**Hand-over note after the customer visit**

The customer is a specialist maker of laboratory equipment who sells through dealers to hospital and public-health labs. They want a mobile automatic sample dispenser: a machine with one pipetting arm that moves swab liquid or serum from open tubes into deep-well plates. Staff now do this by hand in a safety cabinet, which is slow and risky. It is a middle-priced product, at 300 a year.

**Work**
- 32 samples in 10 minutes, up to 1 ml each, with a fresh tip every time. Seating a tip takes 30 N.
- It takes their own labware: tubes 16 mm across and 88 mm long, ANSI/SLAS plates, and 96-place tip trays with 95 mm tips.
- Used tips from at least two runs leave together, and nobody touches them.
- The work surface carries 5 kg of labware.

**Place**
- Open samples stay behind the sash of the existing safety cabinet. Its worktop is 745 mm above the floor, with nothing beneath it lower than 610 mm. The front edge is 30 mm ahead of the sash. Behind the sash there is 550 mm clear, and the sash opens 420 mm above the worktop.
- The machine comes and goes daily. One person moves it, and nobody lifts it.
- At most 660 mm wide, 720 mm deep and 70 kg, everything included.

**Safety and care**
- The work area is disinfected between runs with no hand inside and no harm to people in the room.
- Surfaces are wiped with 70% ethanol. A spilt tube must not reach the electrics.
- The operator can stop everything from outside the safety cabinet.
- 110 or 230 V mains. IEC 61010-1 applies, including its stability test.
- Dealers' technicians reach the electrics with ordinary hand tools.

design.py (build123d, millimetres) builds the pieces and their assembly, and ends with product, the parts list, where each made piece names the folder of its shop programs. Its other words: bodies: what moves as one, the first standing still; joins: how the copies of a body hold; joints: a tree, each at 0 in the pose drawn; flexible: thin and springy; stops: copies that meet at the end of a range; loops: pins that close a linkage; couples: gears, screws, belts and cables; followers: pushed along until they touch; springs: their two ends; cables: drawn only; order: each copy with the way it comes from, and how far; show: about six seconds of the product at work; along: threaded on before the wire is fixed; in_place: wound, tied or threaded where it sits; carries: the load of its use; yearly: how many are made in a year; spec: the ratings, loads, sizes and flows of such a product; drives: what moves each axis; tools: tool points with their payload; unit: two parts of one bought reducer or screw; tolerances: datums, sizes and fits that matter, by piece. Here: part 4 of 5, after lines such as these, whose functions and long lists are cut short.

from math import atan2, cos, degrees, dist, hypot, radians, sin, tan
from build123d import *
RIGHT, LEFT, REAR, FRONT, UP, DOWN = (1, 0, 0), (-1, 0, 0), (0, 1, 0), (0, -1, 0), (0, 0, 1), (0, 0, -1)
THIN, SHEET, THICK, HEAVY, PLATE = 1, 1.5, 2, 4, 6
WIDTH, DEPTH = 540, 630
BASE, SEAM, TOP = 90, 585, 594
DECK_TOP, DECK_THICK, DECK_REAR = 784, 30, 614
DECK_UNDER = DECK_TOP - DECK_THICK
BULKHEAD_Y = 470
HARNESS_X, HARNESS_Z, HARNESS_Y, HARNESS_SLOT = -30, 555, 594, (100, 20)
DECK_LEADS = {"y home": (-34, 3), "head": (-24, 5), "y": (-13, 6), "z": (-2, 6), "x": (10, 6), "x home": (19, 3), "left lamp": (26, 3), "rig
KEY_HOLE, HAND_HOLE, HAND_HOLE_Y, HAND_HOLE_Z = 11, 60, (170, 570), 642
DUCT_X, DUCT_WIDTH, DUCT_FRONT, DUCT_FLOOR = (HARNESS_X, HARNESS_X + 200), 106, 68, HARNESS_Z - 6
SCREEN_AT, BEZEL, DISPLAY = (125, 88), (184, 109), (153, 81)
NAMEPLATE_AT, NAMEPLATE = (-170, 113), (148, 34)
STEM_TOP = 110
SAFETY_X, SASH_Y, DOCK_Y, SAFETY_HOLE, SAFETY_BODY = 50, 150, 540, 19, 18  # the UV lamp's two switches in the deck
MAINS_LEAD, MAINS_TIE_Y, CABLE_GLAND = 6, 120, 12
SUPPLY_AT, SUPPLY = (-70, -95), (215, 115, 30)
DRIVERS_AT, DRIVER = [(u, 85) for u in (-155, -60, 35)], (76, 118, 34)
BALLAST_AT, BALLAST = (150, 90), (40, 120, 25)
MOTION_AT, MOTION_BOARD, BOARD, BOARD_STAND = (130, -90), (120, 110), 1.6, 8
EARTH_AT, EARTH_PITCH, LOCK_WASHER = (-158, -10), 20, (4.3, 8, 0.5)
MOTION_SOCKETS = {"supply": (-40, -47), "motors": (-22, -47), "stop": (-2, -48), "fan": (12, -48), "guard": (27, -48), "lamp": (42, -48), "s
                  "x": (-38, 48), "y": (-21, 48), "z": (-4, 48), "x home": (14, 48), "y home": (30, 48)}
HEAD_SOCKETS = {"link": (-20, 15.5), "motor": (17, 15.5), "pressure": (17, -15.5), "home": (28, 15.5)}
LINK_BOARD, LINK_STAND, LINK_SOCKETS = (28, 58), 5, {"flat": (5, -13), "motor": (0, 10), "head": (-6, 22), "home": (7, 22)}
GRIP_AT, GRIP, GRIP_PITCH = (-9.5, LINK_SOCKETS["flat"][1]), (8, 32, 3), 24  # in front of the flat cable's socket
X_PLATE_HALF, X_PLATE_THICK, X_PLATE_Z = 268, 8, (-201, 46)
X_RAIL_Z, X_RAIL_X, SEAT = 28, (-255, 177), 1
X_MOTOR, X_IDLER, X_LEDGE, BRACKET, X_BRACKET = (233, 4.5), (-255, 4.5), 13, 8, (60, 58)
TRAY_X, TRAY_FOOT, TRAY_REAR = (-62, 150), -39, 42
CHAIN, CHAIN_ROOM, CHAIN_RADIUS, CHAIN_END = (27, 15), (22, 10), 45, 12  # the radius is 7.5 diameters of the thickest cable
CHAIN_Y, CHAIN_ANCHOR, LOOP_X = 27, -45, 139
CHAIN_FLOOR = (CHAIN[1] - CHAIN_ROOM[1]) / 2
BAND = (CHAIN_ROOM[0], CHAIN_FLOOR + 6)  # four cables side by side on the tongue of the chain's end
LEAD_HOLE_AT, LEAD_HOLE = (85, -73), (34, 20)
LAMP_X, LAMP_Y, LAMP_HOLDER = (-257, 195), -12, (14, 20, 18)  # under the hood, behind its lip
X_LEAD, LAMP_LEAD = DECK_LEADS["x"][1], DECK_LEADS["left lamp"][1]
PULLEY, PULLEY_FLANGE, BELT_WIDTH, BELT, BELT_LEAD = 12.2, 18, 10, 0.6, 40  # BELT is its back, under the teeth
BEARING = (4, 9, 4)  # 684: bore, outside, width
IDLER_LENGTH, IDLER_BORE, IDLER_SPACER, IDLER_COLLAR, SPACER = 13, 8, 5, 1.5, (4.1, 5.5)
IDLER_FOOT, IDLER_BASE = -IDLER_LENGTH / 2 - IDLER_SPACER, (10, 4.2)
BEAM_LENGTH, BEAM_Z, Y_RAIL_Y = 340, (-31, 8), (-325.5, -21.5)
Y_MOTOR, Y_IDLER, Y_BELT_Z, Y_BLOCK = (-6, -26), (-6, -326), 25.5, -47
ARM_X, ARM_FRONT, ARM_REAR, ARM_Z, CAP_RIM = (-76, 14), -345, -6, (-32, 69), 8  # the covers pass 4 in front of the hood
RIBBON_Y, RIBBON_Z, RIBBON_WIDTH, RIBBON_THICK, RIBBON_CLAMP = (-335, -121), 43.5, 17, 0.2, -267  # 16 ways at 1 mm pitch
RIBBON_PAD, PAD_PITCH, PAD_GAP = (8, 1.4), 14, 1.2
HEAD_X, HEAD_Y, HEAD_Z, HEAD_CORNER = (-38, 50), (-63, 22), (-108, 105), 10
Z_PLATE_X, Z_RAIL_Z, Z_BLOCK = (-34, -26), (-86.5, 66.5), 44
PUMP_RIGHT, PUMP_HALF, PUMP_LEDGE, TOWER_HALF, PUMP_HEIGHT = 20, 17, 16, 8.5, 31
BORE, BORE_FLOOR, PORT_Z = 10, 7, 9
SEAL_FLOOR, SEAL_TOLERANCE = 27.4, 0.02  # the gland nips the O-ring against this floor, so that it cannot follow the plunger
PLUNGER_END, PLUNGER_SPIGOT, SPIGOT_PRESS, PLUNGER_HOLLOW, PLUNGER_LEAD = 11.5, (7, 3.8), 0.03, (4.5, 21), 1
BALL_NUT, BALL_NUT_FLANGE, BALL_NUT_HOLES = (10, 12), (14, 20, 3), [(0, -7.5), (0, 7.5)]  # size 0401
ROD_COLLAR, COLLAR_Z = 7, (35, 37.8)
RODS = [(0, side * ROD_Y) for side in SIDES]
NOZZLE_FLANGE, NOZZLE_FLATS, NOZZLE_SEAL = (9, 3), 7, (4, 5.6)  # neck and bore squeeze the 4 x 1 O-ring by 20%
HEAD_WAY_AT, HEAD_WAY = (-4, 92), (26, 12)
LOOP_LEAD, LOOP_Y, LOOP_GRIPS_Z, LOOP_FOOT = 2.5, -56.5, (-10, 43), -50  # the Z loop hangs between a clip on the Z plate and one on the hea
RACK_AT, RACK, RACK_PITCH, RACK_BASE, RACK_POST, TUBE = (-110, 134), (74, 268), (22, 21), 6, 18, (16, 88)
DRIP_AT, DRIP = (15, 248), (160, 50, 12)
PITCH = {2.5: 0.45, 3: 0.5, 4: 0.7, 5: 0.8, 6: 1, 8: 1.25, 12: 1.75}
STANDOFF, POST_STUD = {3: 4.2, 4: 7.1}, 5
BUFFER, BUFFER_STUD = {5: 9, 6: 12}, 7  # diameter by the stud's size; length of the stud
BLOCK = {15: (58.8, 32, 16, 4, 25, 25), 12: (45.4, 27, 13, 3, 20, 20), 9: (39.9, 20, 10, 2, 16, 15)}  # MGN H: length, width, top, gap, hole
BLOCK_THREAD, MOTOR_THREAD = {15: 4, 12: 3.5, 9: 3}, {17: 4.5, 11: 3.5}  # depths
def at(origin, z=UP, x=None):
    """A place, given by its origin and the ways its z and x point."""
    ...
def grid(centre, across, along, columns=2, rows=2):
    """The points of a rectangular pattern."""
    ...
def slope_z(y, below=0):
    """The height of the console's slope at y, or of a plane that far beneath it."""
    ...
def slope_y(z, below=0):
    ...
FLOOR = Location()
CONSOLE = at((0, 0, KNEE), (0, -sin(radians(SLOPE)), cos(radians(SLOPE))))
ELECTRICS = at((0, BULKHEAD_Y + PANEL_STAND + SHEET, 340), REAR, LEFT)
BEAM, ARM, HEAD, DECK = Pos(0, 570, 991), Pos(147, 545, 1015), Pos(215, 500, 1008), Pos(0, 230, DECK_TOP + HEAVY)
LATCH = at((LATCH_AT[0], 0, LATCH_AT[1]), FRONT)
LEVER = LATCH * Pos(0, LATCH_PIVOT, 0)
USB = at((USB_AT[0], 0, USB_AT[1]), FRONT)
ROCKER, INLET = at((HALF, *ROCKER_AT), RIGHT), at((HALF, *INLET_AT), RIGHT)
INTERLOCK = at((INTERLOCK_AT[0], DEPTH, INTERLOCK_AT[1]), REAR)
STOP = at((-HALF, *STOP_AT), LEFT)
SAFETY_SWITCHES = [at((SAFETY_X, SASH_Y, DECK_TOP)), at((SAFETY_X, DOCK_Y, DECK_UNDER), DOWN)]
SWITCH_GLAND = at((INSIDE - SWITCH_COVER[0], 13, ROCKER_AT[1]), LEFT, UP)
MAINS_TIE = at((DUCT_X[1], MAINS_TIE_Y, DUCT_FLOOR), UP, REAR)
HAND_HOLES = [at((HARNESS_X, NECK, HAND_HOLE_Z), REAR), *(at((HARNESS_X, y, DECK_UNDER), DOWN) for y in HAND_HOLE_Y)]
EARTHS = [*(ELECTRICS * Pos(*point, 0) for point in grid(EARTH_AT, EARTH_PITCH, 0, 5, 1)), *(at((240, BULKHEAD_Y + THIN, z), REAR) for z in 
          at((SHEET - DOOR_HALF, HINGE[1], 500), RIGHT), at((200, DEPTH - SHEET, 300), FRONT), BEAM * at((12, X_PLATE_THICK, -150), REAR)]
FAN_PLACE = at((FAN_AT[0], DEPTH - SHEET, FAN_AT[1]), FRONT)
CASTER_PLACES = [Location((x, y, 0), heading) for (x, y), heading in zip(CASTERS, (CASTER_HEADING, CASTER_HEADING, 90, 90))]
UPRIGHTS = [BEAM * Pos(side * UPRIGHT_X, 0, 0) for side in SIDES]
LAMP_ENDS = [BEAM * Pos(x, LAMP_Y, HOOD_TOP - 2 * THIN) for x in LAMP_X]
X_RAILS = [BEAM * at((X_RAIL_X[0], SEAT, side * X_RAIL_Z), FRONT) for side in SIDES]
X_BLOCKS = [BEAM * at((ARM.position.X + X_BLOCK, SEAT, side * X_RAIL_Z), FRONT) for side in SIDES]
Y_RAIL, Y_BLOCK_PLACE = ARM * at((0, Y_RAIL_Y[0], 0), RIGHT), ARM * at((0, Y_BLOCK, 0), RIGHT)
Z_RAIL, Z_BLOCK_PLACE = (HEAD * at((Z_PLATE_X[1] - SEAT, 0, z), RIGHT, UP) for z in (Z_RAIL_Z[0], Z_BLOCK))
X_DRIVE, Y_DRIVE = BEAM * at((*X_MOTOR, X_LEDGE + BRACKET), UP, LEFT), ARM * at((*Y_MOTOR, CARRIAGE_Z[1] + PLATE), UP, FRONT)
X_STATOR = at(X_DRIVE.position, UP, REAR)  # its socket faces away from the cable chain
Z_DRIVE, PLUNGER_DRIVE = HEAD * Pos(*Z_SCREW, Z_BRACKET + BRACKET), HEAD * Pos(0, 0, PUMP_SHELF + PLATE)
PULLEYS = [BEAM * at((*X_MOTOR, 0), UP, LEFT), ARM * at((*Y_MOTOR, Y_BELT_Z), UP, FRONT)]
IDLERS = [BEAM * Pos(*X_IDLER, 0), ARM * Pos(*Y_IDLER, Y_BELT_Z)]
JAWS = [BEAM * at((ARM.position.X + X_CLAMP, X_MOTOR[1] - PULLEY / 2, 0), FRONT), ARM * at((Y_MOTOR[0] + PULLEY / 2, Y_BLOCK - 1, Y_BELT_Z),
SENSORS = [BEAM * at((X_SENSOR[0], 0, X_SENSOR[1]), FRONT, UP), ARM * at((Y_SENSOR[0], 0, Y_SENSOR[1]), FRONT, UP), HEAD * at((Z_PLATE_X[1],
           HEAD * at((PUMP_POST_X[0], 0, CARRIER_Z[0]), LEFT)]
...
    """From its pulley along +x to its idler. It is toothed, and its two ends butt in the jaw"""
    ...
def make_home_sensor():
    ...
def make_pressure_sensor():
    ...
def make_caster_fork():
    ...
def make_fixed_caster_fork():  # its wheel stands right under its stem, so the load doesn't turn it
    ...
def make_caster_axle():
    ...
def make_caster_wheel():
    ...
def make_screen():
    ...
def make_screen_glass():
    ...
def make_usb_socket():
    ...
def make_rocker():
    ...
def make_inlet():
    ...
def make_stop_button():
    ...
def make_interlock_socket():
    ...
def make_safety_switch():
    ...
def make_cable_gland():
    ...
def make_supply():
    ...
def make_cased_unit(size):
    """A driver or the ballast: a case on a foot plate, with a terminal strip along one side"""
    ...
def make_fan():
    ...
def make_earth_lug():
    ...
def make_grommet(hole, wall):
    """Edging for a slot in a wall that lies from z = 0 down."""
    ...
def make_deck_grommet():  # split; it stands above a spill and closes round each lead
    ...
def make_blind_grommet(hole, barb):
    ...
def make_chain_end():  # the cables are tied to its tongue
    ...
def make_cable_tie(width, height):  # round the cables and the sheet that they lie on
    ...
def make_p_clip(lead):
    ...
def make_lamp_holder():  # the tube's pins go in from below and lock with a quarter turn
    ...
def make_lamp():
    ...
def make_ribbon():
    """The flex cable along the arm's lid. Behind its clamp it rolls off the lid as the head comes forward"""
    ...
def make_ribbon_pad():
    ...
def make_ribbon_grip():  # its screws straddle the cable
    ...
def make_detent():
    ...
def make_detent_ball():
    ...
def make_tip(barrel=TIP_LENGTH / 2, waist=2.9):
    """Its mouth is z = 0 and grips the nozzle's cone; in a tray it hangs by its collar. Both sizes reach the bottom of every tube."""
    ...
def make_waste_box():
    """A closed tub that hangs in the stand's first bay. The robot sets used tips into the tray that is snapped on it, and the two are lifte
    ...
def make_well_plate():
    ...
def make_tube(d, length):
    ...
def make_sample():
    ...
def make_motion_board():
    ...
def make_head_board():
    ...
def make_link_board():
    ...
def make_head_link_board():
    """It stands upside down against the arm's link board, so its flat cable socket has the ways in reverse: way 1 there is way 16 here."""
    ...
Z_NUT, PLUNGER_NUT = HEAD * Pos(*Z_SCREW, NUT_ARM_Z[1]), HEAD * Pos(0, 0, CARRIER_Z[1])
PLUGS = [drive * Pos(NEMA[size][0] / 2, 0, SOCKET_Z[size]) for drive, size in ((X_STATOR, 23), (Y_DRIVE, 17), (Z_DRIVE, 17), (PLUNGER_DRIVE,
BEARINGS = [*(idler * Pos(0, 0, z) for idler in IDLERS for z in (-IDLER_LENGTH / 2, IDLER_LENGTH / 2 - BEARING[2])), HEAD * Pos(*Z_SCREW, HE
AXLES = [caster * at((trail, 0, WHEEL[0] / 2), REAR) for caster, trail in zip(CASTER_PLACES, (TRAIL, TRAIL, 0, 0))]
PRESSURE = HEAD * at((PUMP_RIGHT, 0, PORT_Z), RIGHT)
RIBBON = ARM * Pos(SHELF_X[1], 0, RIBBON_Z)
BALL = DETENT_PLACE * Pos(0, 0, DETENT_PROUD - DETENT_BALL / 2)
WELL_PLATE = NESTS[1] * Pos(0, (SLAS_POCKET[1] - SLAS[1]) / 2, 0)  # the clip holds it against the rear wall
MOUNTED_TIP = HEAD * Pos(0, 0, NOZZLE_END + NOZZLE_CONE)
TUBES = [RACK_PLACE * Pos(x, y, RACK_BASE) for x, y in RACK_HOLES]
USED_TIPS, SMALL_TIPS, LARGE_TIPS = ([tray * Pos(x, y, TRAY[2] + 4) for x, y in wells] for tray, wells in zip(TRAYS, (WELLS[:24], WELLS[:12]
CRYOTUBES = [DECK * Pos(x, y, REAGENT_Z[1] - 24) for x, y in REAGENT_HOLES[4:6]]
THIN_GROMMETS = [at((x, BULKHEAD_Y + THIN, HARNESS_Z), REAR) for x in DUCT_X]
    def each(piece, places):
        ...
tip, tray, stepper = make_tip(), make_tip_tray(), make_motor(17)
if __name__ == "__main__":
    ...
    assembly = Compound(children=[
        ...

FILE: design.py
        *each(make_caster_fork(), CASTER_PLACES[:2]),  # Caster fork
        *each(make_caster_axle(), AXLES[:2]),  # Caster axle
        *each(make_caster_wheel(), AXLES[:2]),  # Caster wheel
        *each(make_fixed_caster_fork(), CASTER_PLACES[2:]),  # Fixed caster fork
        *each(make_caster_axle(), AXLES[2:]),  # Fixed caster axle
        *each(make_caster_wheel(), AXLES[2:]),  # Fixed caster wheel
        CONSOLE * Pos(*NAMEPLATE_AT, 0) * make_nameplate(),  # Nameplate-1
        CONSOLE * Pos(*SCREEN_AT, 0) * make_screen(),  # Touch computer-1
        CONSOLE * Pos(*SCREEN_AT, 0) * make_screen_glass(),  # Touch display-1
        USB * make_usb_socket(),  # USB socket-1
        ROCKER * make_rocker(),  # Mains switch-1
        FLOOR * make_switch_cover(),  # Switch cover-1
        SWITCH_GLAND * make_cable_gland(),  # Cable gland-1
        SWITCH_GLAND * Pos(0, 0, -THIN - 4) * make_ring(CABLE_GLAND, 17, 4),  # Cable gland nut-1
        MAINS_TIE * make_cable_tie(MAINS_LEAD, MAINS_LEAD + THIN),  # Duct tie-1
        *each(make_safety_switch(), SAFETY_SWITCHES),  # Safety switch
        INLET * make_inlet(),  # Mains inlet-1
        STOP * make_stop_button(),  # Stop button-1
        STOP * Pos(0, 0, -SHEET - HEAVY - 4) * make_ring(16, 21, 4),  # Stop button nut-1
        ELECTRICS * make_electrical_plate(),  # Electrical plate-1
        ELECTRICS * Pos(*SUPPLY_AT, 0) * make_supply(),  # Power supply-1
        *each(make_cased_unit(DRIVER), [ELECTRICS * Pos(*point, 0) for point in DRIVERS_AT]),  # Stepper driver
        ELECTRICS * Pos(*BALLAST_AT, 0) * make_cased_unit(BALLAST),  # Lamp driver-1
        MOTION * make_motion_board(),  # Motion board-1
        *each(make_earth_lug(), [earth * Pos(0, 0, LOCK_WASHER[2]) for earth in EARTHS]),  # Earth lug
        *each(make_ring(*LOCK_WASHER), EARTHS),  # Toothed lock washer
        INTERLOCK * make_interlock_socket(),  # Interlock socket-1
        INTERLOCK * Pos(0, 0, -SHEET - 3) * make_ring(8, 12, 3),  # Interlock socket nut-1
        FAN_PLACE * make_fan(),  # Fan-1
        *each(make_grommet(HARNESS_SLOT, THIN), THIN_GROMMETS),  # Harness grommet
        Pos(HARNESS_X, HARNESS_Y, DECK_TOP) * make_deck_grommet(),  # Deck grommet-1

        *each(make_blind_grommet(HAND_HOLE, 1.5), HAND_HOLES),  # Hand hole grommet
        *each(make_blind_grommet(KEY_HOLE, 0.5), [at((s.position.X, s.position.Y, DECK_UNDER), DOWN) for s in FOOT_SCREWS.seats]),  # Key hole grommet
        *each(make_upright(), UPRIGHTS),  # Upright
        BEAM * make_x_plate(),  # X plate-1
        BEAM * at((LEAD_HOLE_AT[0], 0, LEAD_HOLE_AT[1]), FRONT) * make_grommet(LEAD_HOLE, X_PLATE_THICK),  # Plate grommet-1
        *each(make_rail(15, X_RAIL_X), X_RAILS),  # X rail
        *each(make_block(15), X_BLOCKS),  # X block
        X_DRIVE * make_x_motor_bracket(),  # X motor bracket-1
        X_STATOR * make_motor(23),  # X motor-1
        X_DRIVE * make_shaft(23, 21),  # X motor shaft-1
        PULLEYS[0] * make_pulley(23),  # X pulley-1
        PULLEYS[0] * make_belt(X_MOTOR[0] - X_IDLER[0]),  # X belt-1
        BEAM * make_x_idler_bracket(),  # X idler bracket-1
        BEAM * make_jack_block(),  # Jack block-1
        *each(make_idler(), IDLERS),  # Idler
        *each(make_idler_foot(), [idler * Pos(0, 0, IDLER_FOOT) for idler in IDLERS]),  # Idler foot
        *each(make_idler_spacer(), [idler * Pos(0, 0, -IDLER_SPACER / 2) for idler in IDLERS]),  # Idler spacer
        *each(make_idler_collar(), [idler * Pos(0, 0, IDLER_LENGTH / 2) for idler in IDLERS]),  # Idler collar
        *each(make_ring(BEARING[0], 5.6, BEARING[2]), BEARINGS),  # Bearing inner ring
        *each(make_ring(5.7, *BEARING[1:]), BEARINGS),  # Bearing outer ring
        JAWS[0] * make_x_belt_jaw(),  # X belt jaw-1
        JAWS[1] * make_y_belt_jaw(),  # Y belt jaw-1
        *each(make_motor_plug(), PLUGS),  # Motor plug
        PLUGS[0] * make_plug_hood(),  # Plug hood-1
        *each(make_home_sensor(), SENSORS),  # Home sensor
        BEAM * make_cable_tray(),  # Cable tray-1
        BEAM * make_chain_guard(),  # Chain guard-1
        *each(make_chain_end(), CHAIN_ENDS),  # Chain end
        *each(make_cable_tie(BAND[0], BAND[1] + SHEET), TIES),  # Cable tie
        *each(make_p_clip(X_LEAD), PLATE_CLIPS + BRACKET_CLIPS),  # Beam P-clip
        *each(make_p_clip(LAMP_LEAD), HOOD_CLIPS),  # Hood P-clip
        *each(make_p_clip(LOOP_LEAD), LOOP_CLIPS),  # Loop P-clip
        BEAM * make_hood(),  # Hood-1
        BEAM * make_rear_cover(),  # Rear cover-1
        BEAM * make_blanking_strip(),  # Blanking strip-1
        BEAM * make_clamp_plate(),  # Clamp plate-1
        LAMP_ENDS[0] * make_lamp_reflector(),  # Lamp reflector-1
        *each(make_lamp_holder(), LAMP_ENDS),  # Lamp holder
        LAMP_ENDS[0] * Pos(0, 0, -LAMP_HOLDER[2] / 2) * make_lamp(),  # UV lamp-1
        ARM * make_x_carriage(),  # X carriage-1
        JAWS[0] * make_x_belt_block(),  # X belt block-1
        ARM * make_x_flag(),  # X flag-1
        ARM * make_arm_web(),  # Arm web-1
        ARM * make_y_beam(),  # Y beam-1
        Y_RAIL * make_rail(12, Y_RAIL_Y),  # Y rail-1
        Y_BLOCK_PLACE * make_block(12),  # Y block-1
        Y_DRIVE * make_y_motor_plate(),  # Y motor plate-1
        Y_DRIVE * stepper,  # Y motor-1
        Y_DRIVE * make_shaft(17, 24),  # Y motor shaft-1
        PULLEYS[1] * make_pulley(17),  # Y pulley-1
        PULLEYS[1] * make_belt(Y_MOTOR[1] - Y_IDLER[1]),  # Y belt-1
        ARM * make_y_idler_slide(),  # Y idler slide-1
        ARM * make_cable_tow(),  # Cable tow-1
        LINKS[0] * make_link_board(),  # Link board-1
        LINKS[1] * make_head_link_board(),  # Head link board-1
        ARM * make_arm_tray(),  # Arm tray-1
        ARM * Pos(0, ARM_FRONT, 0) * make_arm_cap(),  # Arm cap-1
        ARM * make_arm_lid(),  # Arm lid-1
        RIBBON * make_ribbon(),  # Ribbon-1
        RIBBON_CLAMP_PLACE * make_ribbon_clamp(),  # Ribbon clamp-1
        *each(make_ribbon_pad(), [RIBBON_CLAMP_PLACE * Pos(x, y, PAD_GAP) for x, y in RIBBON_PADS]),  # Ribbon pad
        *each(make_ribbon_grip(), [link * Pos(*GRIP_AT, BOARD) for link in LINKS]),  # Ribbon grip
        ARM * make_y_carriage(),  # Y carriage-1
        ARM * make_y_flag(),  # Y flag-1
        HEAD * make_z_plate(),  # Z plate-1
        HEAD * at((Z_PLATE_X[1], *HEAD_WAY_AT), RIGHT) * make_grommet(HEAD_WAY, Z_PLATE_X[1] - Z_PLATE_X[0]),  # Head grommet-1
        Z_RAIL * make_rail(9, Z_RAIL_Z),  # Z rail-1
        Z_BLOCK_PLACE * make_block(9),  # Z block-1
        Z_DRIVE * make_z_motor_bracket(),  # Z motor bracket-1
        Z_DRIVE * stepper,  # Z motor-1
        Z_DRIVE * make_z_lead_screw(),  # Z lead screw-1
        Z_NUT * make_z_nut(),  # Z nut-1
        HEAD * make_z_foot(),  # Z foot-1
        HEAD * make_head_cover(),  # Head cover-1
        HEAD * Pos(0, 0, HEAD_Z[1]) * make_head_lid(),  # Head lid-1
        HEAD * make_z_slide(),  # Z slide-1
        HEAD * make_nut_arm(),  # Nut arm-1
        HEAD * make_pump_post(),  # Pump post-1
        PLUNGER_DRIVE * make_pump_shelf(),  # Pump shelf-1
        PLUNGER_DRIVE * make_motor(11),  # Plunger motor-1
        PLUNGER_DRIVE * make_plunger_lead_screw(),  # Plunger lead screw-1
        PLUNGER_NUT * make_plunger_nut(),  # Plunger nut-1
        HEAD * make_plunger_carrier(),  # Plunger carrier-1
        HEAD * Pos(0, 0, PLUNGER_END) * make_plunger(),  # Plunger-1
        HEAD * make_pump_block(),  # Pump block-1
        HEAD * Pos(0, 0, SEAL_FLOOR + 0.75) * make_o_ring(BORE, 1.5),  # Plunger O-ring-1
        HEAD * Pos(0, 0, 1) * make_o_ring(NOZZLE_SEAL[0], 1),  # Nozzle O-ring-1
        HEAD * Pos(0, 0, PUMP_HEIGHT) * make_gland(),  # Gland-1
        HEAD * make_nozzle(),  # Nozzle-1
        PRESSURE * make_pressure_sensor(),  # Pressure sensor-1
        HEAD_BOARD_PLACE * make_head_board(),  # Head board-1
        HEAD * make_ejector(),  # Ejector-1
        *each(make_ejector_rod(), [HEAD * Pos(x, y, 0) for x, y in RODS]),  # Ejector rod
        *each(make_ring(5.5, 6.5, COLLAR_Z[0] - PUMP_LEDGE), [HEAD * Pos(x, y, PUMP_LEDGE) for x, y in RODS]),  # Ejector spring
        DECK * make_locating_plate(),  # Locating plate-1
        GUIDE_PLACE * make_tip_stand_guide(),  # Tip stand guide-1
        DETENT_BLOCK_PLACE * make_detent_block(),  # Detent block-1
        DETENT_PLACE * make_detent(),  # Detent-1
        BALL * make_detent_ball(),  # Detent ball-1
        TIP_WALLS[0] * make_tip_stand_front(),  # Tip stand front-1
        *each(make_tip_stand_wall(), TIP_WALLS[1:]),  # Tip stand wall
        BAYS[1] * make_tip_stand_frame(),  # Tip stand frame-1
        HANDLE_PLACE * make_handle(),  # Handle-1
        *each(make_clip(), CLIPS),  # Clip
        *each(make_nest_clip(), NEST_CLIPS),  # Nest clip
        *each(make_plate_stand_end(), STAND_WALLS),  # Plate stand end
        DECK * make_plate_stand_top(),  # Plate stand top-1
        DECK * make_plate_stand_side(),  # Plate stand side-1
        *each(make_plate_nest(), NESTS),  # Plate nest
        DECK * make_reagent_rack(),  # Reagent rack-1
        RACK_PLACE * make_rack_base(),  # Rack base-1
        *each(make_rack_plate(), [RACK_PLACE * Pos(0, 0, z) for z in RACK_LEVELS]),  # Rack plate
        RACK_PLACE * Pos(0, 0, RACK_LEVELS[0] + SHEET) * make_rack_mat(),  # Rack mat-1
        DECK * Pos(*DRIP_AT, -HEAVY) * make_drip_tray(),  # Drip tray-1
        BAYS[0] * make_waste_box(),  # Waste box-1
        *each(tray, TRAYS[:2]),  # Yellow tip tray
        TRAYS[2] * tray,  # Blue tip tray-1
        *each(tip, USED_TIPS),  # Used tip
        *each(make_tip(24, 1.3), SMALL_TIPS),  # Small tip
        *each(tip, [MOUNTED_TIP, *LARGE_TIPS]),  # Large tip
        WELL_PLATE * make_well_plate(),  # Well plate-1
        *each(make_tube(*TUBE), TUBES),  # Sample tube
        *each(make_sample(), TUBES),  # Sample
        *each(make_tube(12.5, 48), CRYOTUBES),  # Cryotube
        *fasteners("Bumper", 5, 9),  # Bumper M5x9
        *fasteners("Bumper", 5, 12),  # Bumper M5x12
        *fasteners("Bumper", 6, 15),  # Bumper M6x15
        *fasteners("Button screw", 2.5, 5),  # Button screw M2.5x5
        *fasteners("Button screw", 3, 5),  # Button screw M3x5
        *fasteners("Button screw", 3, 6),  # Button screw M3x6
        *fasteners("Button screw", 3, 8),  # Button screw M3x8
        *fasteners("Button screw", 3, 12),  # Button screw M3x12
        *fasteners("Button screw", 4, 6),  # Button screw M4x6
        *fasteners("Button screw", 4, 8),  # Button screw M4x8
        *fasteners("Button screw", 5, 12),  # Button screw M5x12
        *fasteners("Button screw", 5, 16),  # Button screw M5x16
        *fasteners("Button screw", 5, 20),  # Button screw M5x20
        *fasteners("Cap screw", 2.5, 6),  # Cap screw M2.5x6
        *fasteners("Cap screw", 2.5, 8),  # Cap screw M2.5x8
        *fasteners("Cap screw", 2.5, 12),  # Cap screw M2.5x12
        *fasteners("Cap screw", 3, 6),  # Cap screw M3x6
        *fasteners("Cap screw", 3, 8),  # Cap screw M3x8
        *fasteners("Cap screw", 3, 10),  # Cap screw M3x10
        *fasteners("Cap screw", 3, 12),  # Cap screw M3x12
        *fasteners("Cap screw", 3, 20),  # Cap screw M3x20
        *fasteners("Cap screw", 3, 25),  # Cap screw M3x25
        *fasteners("Cap screw", 3, 35),  # Cap screw M3x35
        *fasteners("Cap screw", 4, 12),  # Cap screw M4x12
        *fasteners("Cap screw", 4, 14),  # Cap screw M4x14
        *fasteners("Cap screw", 4, 25),  # Cap screw M4x25
        *fasteners("Cap screw", 5, 16),  # Cap screw M5x16
        *fasteners("Cap screw", 5, 25),  # Cap screw M5x25
        *fasteners("Cap screw", 6, 20),  # Cap screw M6x20
        *fasteners("Clinch nut", 3),  # Clinch nut M3
        *fasteners("Clinch nut", 4),  # Clinch nut M4
        *fasteners("Dowel", 3, 10),  # Dowel 3x10
        *fasteners("Dowel", 4, 8),  # Dowel 4x8
        *fasteners("Dowel", 4, 10),  # Dowel 4x10
        *fasteners("Flat screw", 3, 8),  # Flat screw M3x8
        *fasteners("Flat screw", 3, 10),  # Flat screw M3x10
        *fasteners("Flat screw", 3, 12),  # Flat screw M3x12
        *fasteners("Flat screw", 4, 10),  # Flat screw M4x10
        *fasteners("Lock nut", 4),  # Lock nut M4
        *fasteners("Lock nut", 12),  # Lock nut M12
        *fasteners("Nut", 3),  # Nut M3
        *fasteners("Nut", 4),  # Nut M4
        *fasteners("Post", 3, 5),  # Post M3x5
        *fasteners("Post", 3, 10),  # Post M3x10
        *fasteners("Post", 3, 18),  # Post M3x18
        *fasteners("Set screw", 3, 5),  # Set screw M3x5
        *fasteners("Set screw", 3, 20),  # Set screw M3x20
        *fasteners("Standoff", 3, 8),  # Standoff M3x8
        *fasteners("Standoff", 4, 10),  # Standoff M4x10
        *fasteners("Stud", 3, 8),  # Stud M3x8
        *fasteners("Stud", 4, 12),  # Stud M4x12
        *fasteners("Thumb screw", 3, 10),  # Thumb screw M3x10
        *fasteners("Washer", 3),  # Washer M3
    ])


def copies(piece, last, first=1):
    return [f"{piece}-{k}" for k in range(first, last + 1)]

def named(*things):
    """Names of copies, from fixings, lists and names; a piece's bare name is its first copy."""
    return [name for thing in things for name in (thing.copies if isinstance(thing, Fixing) else thing if isinstance(thing, list) else [thing if thing[-1].isdigit() else thing + "-1"])]


def joined(how, host, *things):
    return [[name, *named(host), how] for name in named(*things)]


def put(way, travel, *things):
    return {"put": named(*things), "from": list(way), "travel": travel}


def first(*things):
    return {"put": named(*things)}


def drive(fixing, some=slice(None), travel=None):
    """Fasteners come along their seats; clinch studs and standoffs from behind the sheet."""
    way = fixing.seats[some][0].z_axis.direction * (-1 if fixing.kind in ("Stud", "Standoff") else 1)
    return put([round(v, 6) for v in way], travel or (fixing.length or 2 * fixing.d) + 4, fixing.copies[some])


def earthed(last, start=None, travel=40):
    """Earth points. The toothed washer goes on first and bites the bare panel; each lug has a nut or screw of its own."""
    start = start or last
    way = [round(v, 6) for v in EARTHS[last - 1].z_axis.direction]
    return [put(way, travel, names) for names in (copies("Toothed lock washer", last, start), copies("Earth lug", last, start), named(EARTH_NUTS, EARTH_SCREW)[start - 1:last])]


def pushed(things, shift, step):
    """The step, with a block or a ball pushed out of its way."""
    return {**step, "aside": {name: list(shift) for name in named(things)}}


def screw_rail(screws, ahead, block, shift, some=(0, None)):
    """The screws ahead of the block first, then the rest with the block slid over those."""
    return [drive(screws, slice(some[0], some[0] + ahead)), pushed(block, shift, drive(screws, slice(some[0] + ahead, some[1])))]


def from_the_rear(place, start, *things):
    """Through the rear opening and the bulkhead's window to the inside of the door."""
    x, _, z = place.position + start
    return {"put": named(*things), "path": [list(start), [0, 100, 0], [-x, 0, ELECTRICS.position.Z - z], [0, DEPTH, 0]]}


def bench(name, way, travel, *steps):
    """A group that is built on the bench and then put in."""
    return [{"group": name, "steps": list(steps)}, {"put": ["@" + name], "from": list(way), "travel": travel}]


def bearing(k):
    return [f"Bearing inner ring-{k}", f"Bearing outer ring-{k}"]


def idler_steps(k, bracket):  # a flat mandrel presses on both rings: the first bearing flush, the second up to the spacer
    return [first(f"Idler-{k}"), put(DOWN, 10, bearing(2 * k - 1)), put(UP, 15, f"Idler spacer-{k}"), put(UP, 10, bearing(2 * k)), put(UP, 10, f"Idler collar-{k}"),
            put(DOWN, 10, f"Idler foot-{k}"), put(DOWN, 20, bracket), drive(IDLER_SCREWS, slice(k - 1, k))]


def spot(place, x=0, y=0, z=0):
    """A point of a module, in the product's frame."""
    return [round(v, 2) for v in (place * Pos(x, y, z)).position]


def cable(d, colour, *way):
    """A cable along corner points, bent at over three diameters, or at the radius that follows a point's coordinates; a name among them is the body that carries the points after it."""
    body, points = "frame", []
    for item in way:
        if isinstance(item, str):
            body = item
        else:
            points.append((body, Vector(*item[:3]), item[3] if len(item) > 3 else max(3.5 * d, 5)))
    through = []
    for k, ((body, a, radius), (next_body, b, next_radius)) in enumerate(zip(points, points[1:])):
        heading, length = (b - a).normalized(), (b - a).length
        cuts = (radius * (k > 0), next_radius * (k < len(points) - 2))
        fit = min(1, (length - 0.5) / max(sum(cuts), 1))
        through += [[on, [round(v, 2) for v in point], [round(v, 3) for v in heading]] for on, point in ((body, a + heading * cuts[0] * fit), (next_body, b - heading * cuts[1] * fit))]
    return {"d": d, "finish": colour + " rubber", "through": through}


def panel(u, v, height):
    return spot(ELECTRICS, u, v, height)


def socket(name, pin=0, height=0):
    """A socket of the motion board, on the electrical plate."""
    return MOTION_AT[0] + MOTION_SOCKETS[name][0] + pin, MOTION_AT[1] + MOTION_SOCKETS[name][1], BOARD_STAND - SHEET + BOARD + height


def terminal(k):
    """The supply's terminals: L, N, earth, three minus, three plus."""
    return SUPPLY_AT[0] - SUPPLY[0] / 2 + 7, SUPPLY_AT[1] + (k - 4) * 9.5, 16


def strip(centre, size, along):
    """A terminal of a driver or of the ballast."""
    return centre[0] + size[0] / 2 - 5, centre[1] + along, size[2] - 10


def jumper(d, colour, start, end, height):
    """From one terminal of the electrical plate to another."""
    return cable(d, colour, panel(*start), panel(*start[:2], height), panel(*end[:2], height), panel(*end))


def forward(start, height, x):
    """From a terminal through the bulkhead to the neck of the console."""
    top = HARNESS_Z - ELECTRICS.position.Z
    return [panel(*start), panel(*start[:2], height), panel(-x, top - 50, height), panel(-x, top, height), (x, NECK_WAY, HARNESS_Z)]


def to_deck(start, height, x):
    """On from the neck, up the console and into the deck."""
    return [*forward(start, height, x), (x, NECK_WAY, slope_z(NECK_WAY, DECK_THICK / 2)), (x, slope_y(DECK_WAY, DECK_THICK / 2), DECK_WAY)]


def trunk(name, colour, start, height, rise, *way):
    """A lead that runs on through the deck, up through the grommet to that height, and along its own way."""
    lane, d = DECK_LEADS[name]
    x = HARNESS_X + lane
    return cable(d, colour, *to_deck(start, height, x), (x, HARNESS_Y, DECK_WAY), (x, HARNESS_Y, rise), *way)


def clipped(clip, lead, along=0):
    """A point of the lead that this P-clip holds."""
    return spot(clip, 0, along, THIN + lead / 2)


def behind_beam(name, plate_clip, bracket_clip, outward=0):
    """From the deck's grommet through a row of clips on the X plate, and up through one on the motor's bracket."""
    (_, y, z), (x, rear, top), lane = clipped(plate_clip, X_LEAD), clipped(bracket_clip, X_LEAD), HARNESS_X + DECK_LEADS[name][0]
    return [(lane, y, z - 8 * DECK_LEADS[name][1]), (lane, y, z - outward), (x + outward, y, z - outward), (x + outward, rear, top - 25)]


def lamp_lead(name, side, along, height, holder, y):
    """Its bow round the X motor lets the hood be lifted by 80."""
    x, rear, z = clipped(BRACKET_CLIPS[1], X_LEAD)
    x += side * LAMP_LEAD / 2
    return trunk(name, "white", strip(BALLAST_AT, BALLAST, along), height, 815, *behind_beam(name, PLATE_CLIPS[-1], BRACKET_CLIPS[1], side * LAMP_LEAD / 2), (x, rear, z + 16), (x + 16, rear, z + 42),
                 (x + 16, rear, HOOD_WAY), (x + 16, y, HOOD_WAY), (holder.position.X, y, HOOD_WAY), spot(holder, 0, LAMP_HOLDER[1] / 2, -LAMP_LEAD / 2))


def guard(k, side):
    """A terminal of the sash's or the dock's safety switch."""
    return SAFETY_X - SAFETY_HOLE / 2 + 0.3, SAFETY_SWITCHES[k].position.Y + 2 * side, DECK_WAY


def interlock(side):
    """A terminal of the interlock socket, and the way from it toward the electrical plate."""
    return [spot(INTERLOCK, 2 * side, y, z) for y, z in ((0, -12), (0, -30), (160, -35), (160, -75))]


def x_loop(y):
    """The bend of the cable chain, which rolls by half of the stroke."""
    return [(LOOP_X + CHAIN_RADIUS, y, TRAY_WAY, CHAIN_RADIUS), "arm", (LOOP_X + CHAIN_RADIUS, y, TOW_WAY, CHAIN_RADIUS)]


def chained(across_band, turn):
    """Up onto the cable tray, through the chain and forward over the tow."""
    x, y = TRAY_X[0] - 25, TIES[0].position.Y + across_band
    return [(x, y, TRAY_WAY - 50), (x, y, TRAY_WAY), *x_loop(y), (turn, y, TOW_WAY)]


def lug(k, height=LOCK_WASHER[2] + THIN):
    return spot(EARTHS[k - 1], 0, 12, height)


def plate_lug(k):
    """A lug of the electrical plate, as a terminal."""
    return spot(ELECTRICS.inverse() * Pos(*lug(k)))


def gripped(k, x):
    """A point of the flat cable where it lies on a link board."""
    return spot(LINKS[k], x, GRIP_AT[1], BOARD + RIBBON_THICK / 2)


def on_link(k, name, height=BOARD):
    return spot(LINKS[k], *LINK_SOCKETS[name], height)


def on_head_board(name, out=0, pin=0):
    """A point of the lead that lies along the head board, so far above its side-entry socket."""
    return spot(HEAD_BOARD_PLACE * Pos(pin, out, 0), *HEAD_SOCKETS[name], BOARD + THIN + LOOP_LEAD / 2)


def made(material, finish, *pieces):
    return {piece: {"folder": piece.lower().replace(" ", "_"), "material": material, "finish": finish} for piece in pieces}


def bought(name, finish, grams, material, *threads, **more):
    return {"bought": name, "finish": finish, "grams": grams, "material": material, **({"threads": list(threads)} if threads else {}), **more}


def thread(d, start, end, male=False, pitch=None):
    return {"male": male, "d": d, "pitch": pitch or PITCH[d], "from": list(start), "to": list(end)}


def threads(d, points, start, end):
    return [thread(d, (*point[:2], start), (*point[:2], end)) for point in points]


def threads_for(place, screws, grip):
    return [thread(screws.d, spot(place.inverse() * seat, z=-grip), spot(place.inverse() * seat, z=-screws.length - 1)) for seat in screws.seats]


def block_threads(size):
    return threads(3, grid((0, 0), *BLOCK[size][4:]), BLOCK[size][2], BLOCK[size][2] - BLOCK_THREAD[size])


def fastener_piece(kind, d, length):
    size = ("" if kind == "Dowel" else "M") + f"{d}" + (f"x{length}" if length else "")
    stud = thread(d, (0, 0, 0), (0, 0, -BUFFER_STUD if kind == "Bumper" else -POST_STUD), True)
    if kind == "Post":
        return f"{kind} {size}", bought(f"hexagon spacer {size}, male-female", "brass", round(0.2 * length, 1), "brass C360", stud, thread(d, (0, 0, length), (0, 0, max(length - 7, 0.8))))
    if kind == "Bumper":
        return f"{kind} {size}", bought(f"rubber buffer {BUFFER[d]} x {length} on a steel core, with M{d} stud of class 10.9", "black rubber", round(0.07 * d * length, 1), "rubber", stud)
    if kind == "Thumb screw":
        return f"{kind} {size}", bought(f"knurled thumb screw DIN 464 {size}", "stainless steel", 3.8, "stainless steel 303", thread(d, (0, 0, 0), (0, 0, -length), True))
    if kind == "Stud" and d == 3:  # pressed in flush before the sheet is coated
        return f"{kind} {size}", {"bought": f"STUD {size}", "finish": WHITE}
    standard = {"Cap screw": "ISO4762", "Button screw": "ISO7380", "Flat screw": "ISO10642", "Set screw": "ISO4026", "Dowel": "ISO2338", "Nut": "ISO4032",
                "Lock nut": "ISO10511", "Washer": "ISO7089", "Clinch nut": "CLINCH", "Standoff": "STANDOFF", "Stud": "STUD"}
    return f"{kind} {size}", {"bought": f"{standard[kind]} {size}", **({"finish": "stainless steel"} if kind == "Flat screw" or kind == "Button screw" and d > 3 else {})}


def joint(name, kind, on, moves, place, axis, **more):
    return {"name": name, "type": kind, "on": on, "moves": moves, "at": spot(place), "axis": list(axis), **more}


def over(place, x=0, y=0):
    """The move that brings the tip over that point."""
    return {"x": spot(place, x, y)[0] - HEAD.position.X, "y": spot(place, x, y)[1] - HEAD.position.Y}


NECK_WAY, DECK_WAY, HOOD_WAY = 53, DECK_TOP - DECK_THICK / 2, clipped(HOOD_CLIPS[0], LAMP_LEAD)[2]
TRAY_WAY, TOW_WAY = (end.position.Z + CHAIN_FLOOR + 3 for end in CHAIN_ENDS)
LOOP_LEGS = [clipped(clip, LOOP_LEAD)[:2] for clip in LOOP_CLIPS]
LOOP_RADIUS = dist(*LOOP_LEGS) / 2  # 12.5 diameters
GUARD_LANES = (HARNESS_X + 45, HARNESS_X + 47)
MAINS_WAY = [(DUCT_X[1], BULKHEAD_Y + 10, HARNESS_Z), *[(DUCT_X[1], y, DUCT_FLOOR + THIN + MAINS_LEAD / 2, 20) for y in (BULKHEAD_Y - 60, MAINS_TIE_Y - 25)],
             (DUCT_X[1], 45, HARNESS_Z + 2, 20), (DUCT_X[1] - 15, *spot(SWITCH_GLAND)[1:], 20), spot(SWITCH_GLAND, z=-8)]
WHITE, LILAC, SATIN, BLACK = "#e9ebec paint", "#bdb7dc anodised", "#d9d9e6 anodised", "#1c1c20 anodised"
EARTH_WIRE, FLEX = "#7ab51d", "#b06a36"
OUTWARD = [round(v, 6) for v in CONSOLE.z_axis.direction]
CASTER = "swivel castor 60 mm with brake, M12 stem, 40 kg"
FIXED_CASTER = "fixed castor 60 mm, M12 stem, 40 kg"
LATCH_UNIT = "flush cam latch with lever and detent, 94 x 34"
COMPUTER = "7 inch touch panel computer 24 V 8 W"
X_GUIDE, Y_GUIDE, Z_GUIDE = "linear guide MGN15H x 432", "linear guide MGN12H x 304", "linear guide MGN9H x 153"
X_STEPPER = "closed-loop stepper motor NEMA 23, 0.9 N m, 24 V 2.8 A, 1000-line encoder"
Y_STEPPER = "closed-loop stepper motor NEMA 17, 0.45 N m, 24 V 1.5 A, 1000-line encoder"
Z_STEPPER = "closed-loop stepper motor NEMA 17, 0.4 N m, 24 V 1 A, 1000-line encoder, with Tr8x8 lead screw and flange nut"
PLUNGER_STEPPER = "stepper motor NEMA 11, 0.06 N m, 24 V 0.67 A, with ball screw 4 x 1 and preloaded flange nut"
DETENT_UNIT = "press-in ball detent 6 x 8 with its spring, 6 to 12 N"
RACKED_TIPS = named(copies("Used tip", len(USED_TIPS)), copies("Small tip", len(SMALL_TIPS)), copies("Large tip", len(LARGE_TIPS) + 1, 2))

BODIES = {
    "frame": ["Base pan-1"],
    "arm": named("X block-1", "X block-2", "X carriage", "X belt block", "X belt jaw", "X flag", "Arm web", "Y beam", "Y rail", "Y motor plate", "Y motor", "Motor plug-2", "Y belt", "Y idler slide",
                 "Idler foot-2", "Idler spacer-2", "Idler collar-2", "Bearing inner ring-3", "Bearing inner ring-4", IDLER_SCREWS.copies[1:], "Home sensor-2", "Cable tow", "Link board-1", "Arm tray",
                 "Arm cap", "Arm lid", "Ribbon", "Ribbon clamp", copies("Ribbon pad", 2), "Ribbon grip-1", "Cable tie-2", "Chain end-2", CHAIN_SCREWS.copies[2:], CHAIN_NUTS.copies[2:],
                 X_BLOCK_SCREWS, X_JAW_SCREWS, BELT_BLOCK_SCREWS, X_FLAG_SCREWS, WEB_SCREWS, WEB_DOWELS, BEAM_SCREWS, BEAM_DOWEL, Y_RAIL_SCREWS, Y_BUMPERS,
                 Y_TENSION_SCREWS, Y_TENSION_WASHERS, Y_MOTOR_SCREWS, Y_PLATE_SCREW, TOW_SCREWS, Y_SENSOR_SCREWS, ARM_TRAY_SCREWS, ARM_LID_SCREWS, ARM_LID_NUTS, RIBBON_SCREWS, RIBBON_NUTS, ARM_LINK_SCREWS, ARM_LINK_POSTS),
    "head": named("Y block", "Y carriage", "Y belt jaw", "Y flag", "Z plate", "Z rail", "Z motor bracket", "Z motor", "Motor plug-3", "Z foot", "Bearing outer ring-5", "Home sensor-3", "Head link board",
                  "Head cover", "Head lid", "Head grommet", Y_BLOCK_SCREWS, Y_JAW_SCREWS, Y_FLAG_SCREWS, Z_PLATE_SCREWS, Z_RAIL_SCREWS, Z_BUMPERS, Z_BRACKET_SCREWS, Z_FOOT_SCREWS, Z_MOTOR_SCREWS, Z_SENSOR_SCREWS,
                  Z_PLATE_DOWELS, Z_BRACKET_DOWELS, "Ribbon grip-2", "Loop P-clip-1", FIXED_GRIP_SCREW, HEAD_LINK_SCREWS, HEAD_LINK_POSTS, *HEAD_SCREWS),
    "pipette": named("Z block", "Z slide", "Nut arm", "Z nut", "Pump shelf", "Plunger motor", "Motor plug-4", "Pump block", "Plunger O-ring", "Nozzle O-ring", "Gland", "Nozzle", "Pressure sensor", "Head board", Z_BLOCK_SCREWS,
                     Z_FLAG, NUT_ARM_SCREWS, Z_NUT_SCREWS, SHELF_SCREWS, PUMP_SCREWS, GLAND_SCREWS, PLUNGER_MOTOR_SCREWS, HEAD_BOARD_SCREWS, HEAD_BOARD_POSTS,
                     "Pump post", "Home sensor-4", PUMP_DOWELS, PUMP_POST_SCREWS, PLUNGER_SENSOR_SCREWS, PLUNGER_STOP, "Loop P-clip-2", MOVING_GRIP_SCREW, MOVING_GRIP_NUT),
    "plunger": named("Plunger", "Plunger carrier", "Plunger nut", PLUNGER_NUT_SCREWS),
    "ejector": named("Ejector", copies("Ejector rod", 2), EJECTOR_SCREWS),
    "tip": named("Large tip"),
    "x rotor": named("X motor shaft", "X pulley", X_SET_SCREW),
    "y rotor": named("Y motor shaft", "Y pulley", Y_SET_SCREW),
    "z rotor": named("Z lead screw", "Bearing inner ring-5"),
    "plunger rotor": named("Plunger lead screw"),
    "x idler": named("Idler-1", copies("Bearing outer ring", 2)),
    "y idler": named("Idler-2", copies("Bearing outer ring", 4, 3)),
    "door": named("Door", "Latch housing", "Latch clamp", LATCH_SCREWS, "Stay bush-1", "Thrust washer-2", "Thrust washer-4", STAY_STUDS.copies[0], STAY_NUTS.copies[0],
                  "Earth lug-8", "Toothed lock washer-8", EARTH_STUDS.copies[7], EARTH_NUTS.copies[7]),
    "stay": named("Door stay"),
    "latch": named("Latch lever", "Latch cam", CAM_SCREW),
    "tip stand": named("Tip stand front", copies("Tip stand wall", 3), "Tip stand frame", "Handle", copies("Clip", 3), TIP_FRAME_SCREWS, HANDLE_SCREWS, TRAY_CLIP_SCREWS, CATCH_SCREW,
                       "Waste box", copies("Yellow tip tray", 2), "Blue tip tray", RACKED_TIPS),
    "detent": named("Detent ball"),
    **{f"caster {k}": [f"Caster fork-{k}", f"Caster axle-{k}"] for k in (1, 2)},
    **{f"wheel {k}": [f"Caster wheel-{k}"] for k in (1, 2)},
    **{f"wheel {k + 2}": [f"Fixed caster wheel-{k}"] for k in (1, 2)},
}

product = {
    "name": "Automated sample processing system, single pipetting arm",
    "yearly": 300,
    "pieces": {
        **made("steel DC01", WHITE, "Base pan", "Left wall", "Right wall", "Front frame", "Sill", "Cabinet top", "Deck sheet", "Under sheet", "Deck rib", "Bulkhead", "Rear panel", "Door", "Hinge bracket", "Keeper",
               "Stay bracket", "Cable duct", "Hood", "Rear cover"),
        **made("mild steel S235", WHITE, "Caster pad", "Caster strap", "Cantilever", "Gantry pad"),
        **made("galvanised steel DX51D", "zinc steel", "Electrical plate", "Latch clamp", "Latch cam", "Switch cover"),
        **made("aluminium 5052-H32", WHITE, "Arm tray", "Arm cap", "Arm lid", "Head cover", "Head lid", "Plate stand side"),
        **made("aluminium 5052-H32", SATIN, "Nameplate", "Cable tray", "Chain guard", "Lamp reflector", "X flag", "Y flag", "Cable tow"),
        **made("aluminium 5052-H32", "#23233c anodised", "Rack plate"),
        **made("aluminium 6061-T6", LILAC, "X plate", "X carriage"),
        **made("aluminium 6061-T6", BLACK, "Arm web", "Y motor plate"),
        **made("aluminium 6061-T6", SATIN, "Upright", "Clamp plate", "Y beam", "Locating plate", "Tip stand front", "Tip stand wall", "Tip stand frame", "Plate stand end", "Plate stand top", "Rack base"),
        **made("aluminium 6061-T6", "aluminium", "X motor bracket", "X idler bracket", "Idler", "X belt block", "Y idler slide", "Y carriage", "Z plate", "Z motor bracket", "Z foot", "Z slide", "Nut arm",
               "Jack block", "Pump post", "Pump shelf", "Pump block", "Ejector", "Detent block"),
        **made("brass C360", "brass", "Plunger carrier"),
        **made("stainless steel 303", "stainless steel", "Hinge pin", "Stay bush", "Idler foot", "Idler spacer", "Idler collar", "Plunger", "Nozzle", "Ejector rod"),
        **made("stainless steel 304", "stainless steel", "Blanking strip", "Ribbon clamp", "Handle", "Door stay"),
        **made("aluminium 7075-T6", "aluminium", "X belt jaw", "Y belt jaw"),
        **made("acetal (POM)", "#f2f2ec plastic", "Gland", "Reagent rack", "Tip stand guide"),
        **made("acetal (POM)", "black plastic", "Plate nest", "Drip tray"),
        **made("silicone", "black rubber", "Rack mat"),
        **made("FR4", "green plastic", "Motion board", "Head board", "Link board"),
        **made("FR4", "blue plastic", "Head link board"),
        "Clip": {"folder": "clip", "material": "stainless spring steel 301", "finish": "stainless steel", "flexible": True},
        "Nest clip": {"folder": "nest_clip", "material": "stainless spring steel 301", "finish": "stainless steel", "flexible": True},
        "Detent": bought(DETENT_UNIT, "stainless steel", 0.7, "stainless steel 304"),
        "Detent ball": bought(DETENT_UNIT, "stainless steel", 0.5, "stainless steel 420"),
        "Thrust washer": bought("acetal thrust washer 6.2 x 12 x 1", "white plastic", 0.1, "acetal (POM)"),
        "E-clip": {"bought": "DIN6799 4"},
        "Latch housing": bought(LATCH_UNIT, "chrome", 90, "zinc", *threads_for(LATCH, LATCH_SCREWS, SHEET)),
        "Latch lever": bought(LATCH_UNIT, "chrome", 35, "zinc", *threads_for(LEVER, CAM_SCREW, 0.2)),

        "Caster stem": bought(CASTER, "blackened steel", 90, "steel", thread(12, (0, 0, BASE - HEAVY), (0, 0, STEM_TOP), True)),
        "Caster fork": bought(CASTER, "black plastic", 150, "PA6-GF30"),
        "Caster axle": bought(CASTER, "zinc steel", 20, "steel"),
        "Caster wheel": bought(CASTER, "#262628 plastic", 85, "PA6"),
        "Fixed caster fork": bought(FIXED_CASTER, "zinc steel", 115, "steel", thread(12, (0, 0, BASE - HEAVY), (0, 0, STEM_TOP), True)),
        "Fixed caster axle": bought(FIXED_CASTER, "zinc steel", 20, "steel"),
        "Fixed caster wheel": bought(FIXED_CASTER, "#262628 plastic", 85, "PA6"),
        "Touch computer": bought(COMPUTER, "black plastic", 380, "ABS", *threads_for(CONSOLE * Pos(*SCREEN_AT, 0), SCREEN_SCREWS, SHEET)),
        "Touch display": bought(COMPUTER, "#d5e0f2 plastic", 40, "glass"),
        "USB socket": bought("D-size USB A feed-through socket", "black plastic", 18, "PA6"),
        "Mains switch": bought("rocker switch KCD3, 250 V 16 A", "black plastic", 8, "PA6"),
        "Cable gland": {"bought": "GLAND M12"},
        "Cable gland nut": bought("ring nut M12x1.5", "black plastic", 0.6, "PA6", thread(CABLE_GLAND, (0, 0, 0), (0, 0, 4), pitch=1.5)),
        "Safety switch": bought("sealed snap-in safety reed switch 19, normally open, 30 V 0.25 A, sold with its coded actuator", "#e9ebec plastic", 8, "PBT-GF30"),
        "Mains inlet": bought("IEC 60320 C14 mains inlet with filter and T3.15 A fuse, 250 V", "black plastic", 45, "PA6 V0"),
        "Stop button": bought("latching emergency stop button 16 mm, 24 V 3 A", "red plastic", 15, "PA6", thread(16, (0, 0, 0), (0, 0, -10), True, 1)),
        "Stop button nut": bought("ring nut M16x1", "black plastic", 1, "PA6", thread(16, (0, 0, 0), (0, 0, 4), pitch=1)),
        "Power supply": bought("enclosed power supply 110/230 V to 24 V 8.8 A 200 W", "aluminium", 660, "aluminium", *threads_for(ELECTRICS * Pos(*SUPPLY_AT, 0), SUPPLY_SCREWS, SHEET)),
        "Stepper driver": bought("closed-loop stepper driver 24 V 3 A, step and direction, with RS-485 for current limit and following error", BLACK, 280, "aluminium"),
        "Lamp driver": bought("electronic UV lamp driver 24 V 21 W", "white plastic", 110, "PC V0"),
        "Earth lug": bought("ring terminal M4 for one earth wire", "tin", 1.3, "copper"),
        "Toothed lock washer": bought("toothed lock washer DIN 6798 A4.3", "zinc steel", 0.1, "spring steel"),
        "Fan": bought("fan 80 x 25, 24 V 2 W", "black plastic", 75, "PBT-GF30", *threads_for(FAN_PLACE, FAN_SCREWS, SHEET)),
        "Harness grommet": bought("edge grommet 100 x 20 for 1 mm", "black rubber", 3, "rubber"),
        "Duct edging": bought("self-adhesive edge grommet strip for 1 mm, cut to 100", "black rubber", 2, "rubber"),
        "Deck grommet": bought("split sealing grommet 100 x 20 for 1.5 mm, nine cables", "black rubber", 22, "rubber EPDM"),
        "Hand hole grommet": bought("blind grommet 60 for 1.5 mm", "light grey rubber", 7, "rubber EPDM"),
        "Key hole grommet": bought("blind grommet 11 for 1.5 mm", "light grey rubber", 0.4, "rubber EPDM"),
        "Plate grommet": bought("grommet 34 x 20 for 8 mm", "black rubber", 2, "rubber"),
        "X rail": bought(X_GUIDE, "#cfc8ea steel", 465, "steel"),
        "X block": bought(X_GUIDE, "steel", 92, "steel", *block_threads(15)),
        "Y rail": bought(Y_GUIDE, "steel", 200, "steel"),
        "Y block": bought(Y_GUIDE, "steel", 54, "steel", *block_threads(12)),
        "Z rail": bought(Z_GUIDE, "steel", 61, "steel"),
        "Z block": bought(Z_GUIDE, "steel", 26, "steel", *block_threads(9)),
        "X motor": bought(X_STEPPER, "blackened steel", 720, "steel"),
        "X motor shaft": bought(X_STEPPER, "steel", 9, "steel"),
        "Y motor": bought(Y_STEPPER, "blackened steel", 345, "steel", *threads(3, motor_holes(17, 0), 0, MOTOR_THREAD[17])),
        "Y motor shaft": bought(Y_STEPPER, "steel", 5, "steel"),
        "Z motor": bought(Z_STEPPER, "blackened steel", 330, "steel", *threads(3, motor_holes(17, 0), 0, MOTOR_THREAD[17])),
        "Z lead screw": bought(Z_STEPPER, "steel", 50, "stainless steel 304"),
        "Z nut": bought(Z_STEPPER, "brass", 13, "brass", *threads(3, [(0, -8), (0, 8)], 0, 3.5)),
        "Plunger motor": bought(PLUNGER_STEPPER, "blackened steel", 105, "steel", *threads(2.5, motor_holes(11, 0), 0, MOTOR_THREAD[11])),
        "Plunger lead screw": bought(PLUNGER_STEPPER, "steel", 4.5, "steel"),
        "Plunger nut": bought(PLUNGER_STEPPER, "steel", 10, "steel", *threads(2.5, BALL_NUT_HOLES, 0, BALL_NUT_FLANGE[2])),
        "X pulley": bought("timing pulley GT2 20 teeth, bore 6.35", "aluminium", 6, "aluminium", thread(3, (8, 0, 9), (3.2, 0, 9))),
        "Y pulley": bought("timing pulley GT2 20 teeth, bore 5", "aluminium", 7, "aluminium", thread(3, (8, 0, 9), (2.5, 0, 9))),
        "X belt": bought(f"open timing belt GT2, 10 wide, cut to {2 * (X_MOTOR[0] - X_IDLER[0]) + BELT_LEAD}", "black rubber", 14, "rubber"),  # taut with the idler in the middle of its slots
        "Y belt": bought("open timing belt GT2, 10 wide, cut to 640", "black rubber", 9, "rubber"),
        "Bearing inner ring": {"bought": "BEARING 684"},
        "Bearing outer ring": {"bought": "BEARING 684"},
        "Motor plug": bought("keyed crimp plug with friction lock, 3 A a pin", "white plastic", 1, "PA6"),
        "Plug hood": bought("push-on right-angle backshell with strain relief for a 6 mm cable", "white plastic", 2, "PA6"),
        "Home sensor": bought("slotted photo sensor 5 mm, 5 V 15 mA", "black plastic", 3, "PC"),
        "Pressure sensor": bought("pressure sensor M5 with face seal, 35 kPa, 5 V", "stainless steel", 6, "stainless steel 304", thread(5, (0, 0, 0), (0, 0, -4), True)),
        "Lamp holder": bought("lamp holder G5", "white plastic", 6, "PC V0", *threads_for(LAMP_ENDS[0], LAMP_HOLDER_SCREWS, 2 * THIN)[:2]),
        "UV lamp": bought("UV-C lamp T5, 21 W", "#dedbd6 plastic", 45, "glass"),
        "Ribbon": bought("high-flex flat cable, 16 ways of 1 A at 1 mm pitch, contacts on the same side", "#b06a36 plastic", 3, "PET"),
        "Ribbon pad": bought("push-in rubber bumper 8 x 1.4", "black rubber", 0.1, "rubber EPDM"),
        "Ribbon grip": bought("flat cable clamp 17, for two M3 at 24", "white plastic", 0.8, "PA6"),
        "Chain end": bought("end bracket of a cable chain 10 x 22, radius 45, 330 long", "black plastic", 3, "PA6-GF30"),
        "Cable tie": bought("cable tie 4.8 wide, as strain relief", "black plastic", 0.6, "PA6"),
        "Duct tie": bought("cable tie 4.8 wide and 100 long, as strain relief", "black plastic", 0.4, "PA6"),
        **{f"{where} P-clip": bought(f"nylon P-clip {lead}, for M3", "black plastic", 0.4, "PA6") for where, lead in (("Beam", X_LEAD), ("Hood", LAMP_LEAD), ("Loop", LOOP_LEAD))},
        "Head grommet": bought("grommet 26 x 12 for 8 mm", "black rubber", 1, "rubber"),
        "Interlock socket": bought("two-pole panel socket M8, 30 V 3 A", "nickel", 4, "brass", thread(8, (0, 0, 0), (0, 0, -8), True, 0.75)),
        "Interlock socket nut": bought("ring nut M8x0.75", "nickel", 1, "brass", thread(8, (0, 0, 0), (0, 0, 3), pitch=0.75)),
        "Plunger O-ring": {"bought": "ORING 10x1.5", "material": "rubber FKM"},
        "Nozzle O-ring": {"bought": "ORING 4x1", "material": "rubber FKM"},
        "Ejector spring": bought("compression spring 0.5 x 6.5 x 25, 0.3 N/mm", "stainless steel", 0.4, "stainless steel 304"),
        "Waste box": bought("deep polypropylene tub for a 96-place tip tray", "#e4dbc2 clear plastic", 38, "PP"),
        "Yellow tip tray": bought("tip tray, 96 places, yellow", "#e2dc28 plastic", 35, "PP", prop=True),
        "Blue tip tray": bought("tip tray, 96 places, blue", "#1c3f9c plastic", 35, "PP", prop=True),
        "Used tip": bought("pipette tip 1000 ul, natural", "#bdb9b4 plastic", 0.7, "PP", prop=True),
        "Small tip": bought("pipette tip 50 ul, long reach", "black plastic", 0.4, "PP", prop=True),
        "Large tip": bought("pipette tip 1000 ul, black", "black plastic", 0.7, "PP", prop=True),
        "Well plate": bought("deep-well plate, 96 square wells", "#d8d4d2 plastic", 85, "PP", prop=True),
        "Sample tube": bought("sample tube 16 x 88", "clear", 4, "PP", prop=True),
        "Sample": bought("swab sample in transport medium", "#c2206e plastic", 7, "water", prop=True),
        "Cryotube": bought("cryotube 2 ml", "clear", 2, "PP", prop=True),
        **dict(fastener_piece(*size) for size in Fixing.seats_of),
    },
    "bodies": BODIES,
    "joins": [
        # TIG seams, ground flush where they show; pads, strap, ribs, brackets and keeper are spot or plug welded
        *joined("weld", "Base pan", copies("Caster pad", 2), "Caster strap", "Bulkhead", "Left wall", "Right wall", "Front frame", "Sill", "Hinge bracket-1", "Stay bracket"),
        *joined("weld", "Left wall", "Cantilever-1", "Bulkhead", "Front frame", "Cabinet top", "Deck sheet", "Under sheet"),
        *joined("weld", "Right wall", "Cantilever-2", "Bulkhead", "Front frame", "Cabinet top", "Deck sheet", "Under sheet", "Keeper"),
        *joined("weld", "Sill", "Front frame", "Hinge bracket-1"),
        *joined("weld", "Front frame", "Hinge bracket-2"),
        *joined("weld", "Deck sheet", copies("Deck rib", 2), copies("Gantry pad", 2), copies("Cantilever", 2), "Front frame"),
        *joined("weld", "Cabinet top", "Under sheet", copies("Cable duct", 2)),
        *joined("weld", "Arm tray", "Arm cap"),
        *joined("weld", "Head cover", "Head lid"),
        *joined("press", "Left wall", REAR_NUTS.copies[:3]),
        *joined("press", "Right wall", REAR_NUTS.copies[3:], INLET_NUTS, SWITCH_STUDS),
        *joined("press", "Bulkhead", PANEL_STANDOFFS, EARTH_STUDS.copies[5:7]),
        *joined("press", "Door", STAY_STUDS.copies[0], EARTH_STUDS.copies[7]),
        *joined("press", "Stay bracket", STAY_STUDS.copies[1]),
        *joined("press", "Rear panel", EARTH_STUDS.copies[8]),
        *joined("press", "Deck sheet", LOCATING_NUTS),
        *joined("press", "Electrical plate", DRIVER_NUTS, MOTION_STANDOFFS, EARTH_STUDS.copies[:5]),
        *joined("press", "Hood", *HOOD_NUTS, HOOD_LIP_NUTS, HOOD_STUDS),
        *joined("press", "Cable tray", CHAIN_NUTS.copies[:2]),
        *joined("press", "Cable tow", CHAIN_NUTS.copies[2:]),
        *joined("press", "Arm lid", ARM_LID_NUTS, RIBBON_NUTS),
        *[[dowel, upright, "press"] for dowels in (FOOT_DOWELS, X_PLATE_DOWELS) for dowel, upright in zip(dowels.copies, copies("Upright", 2))],
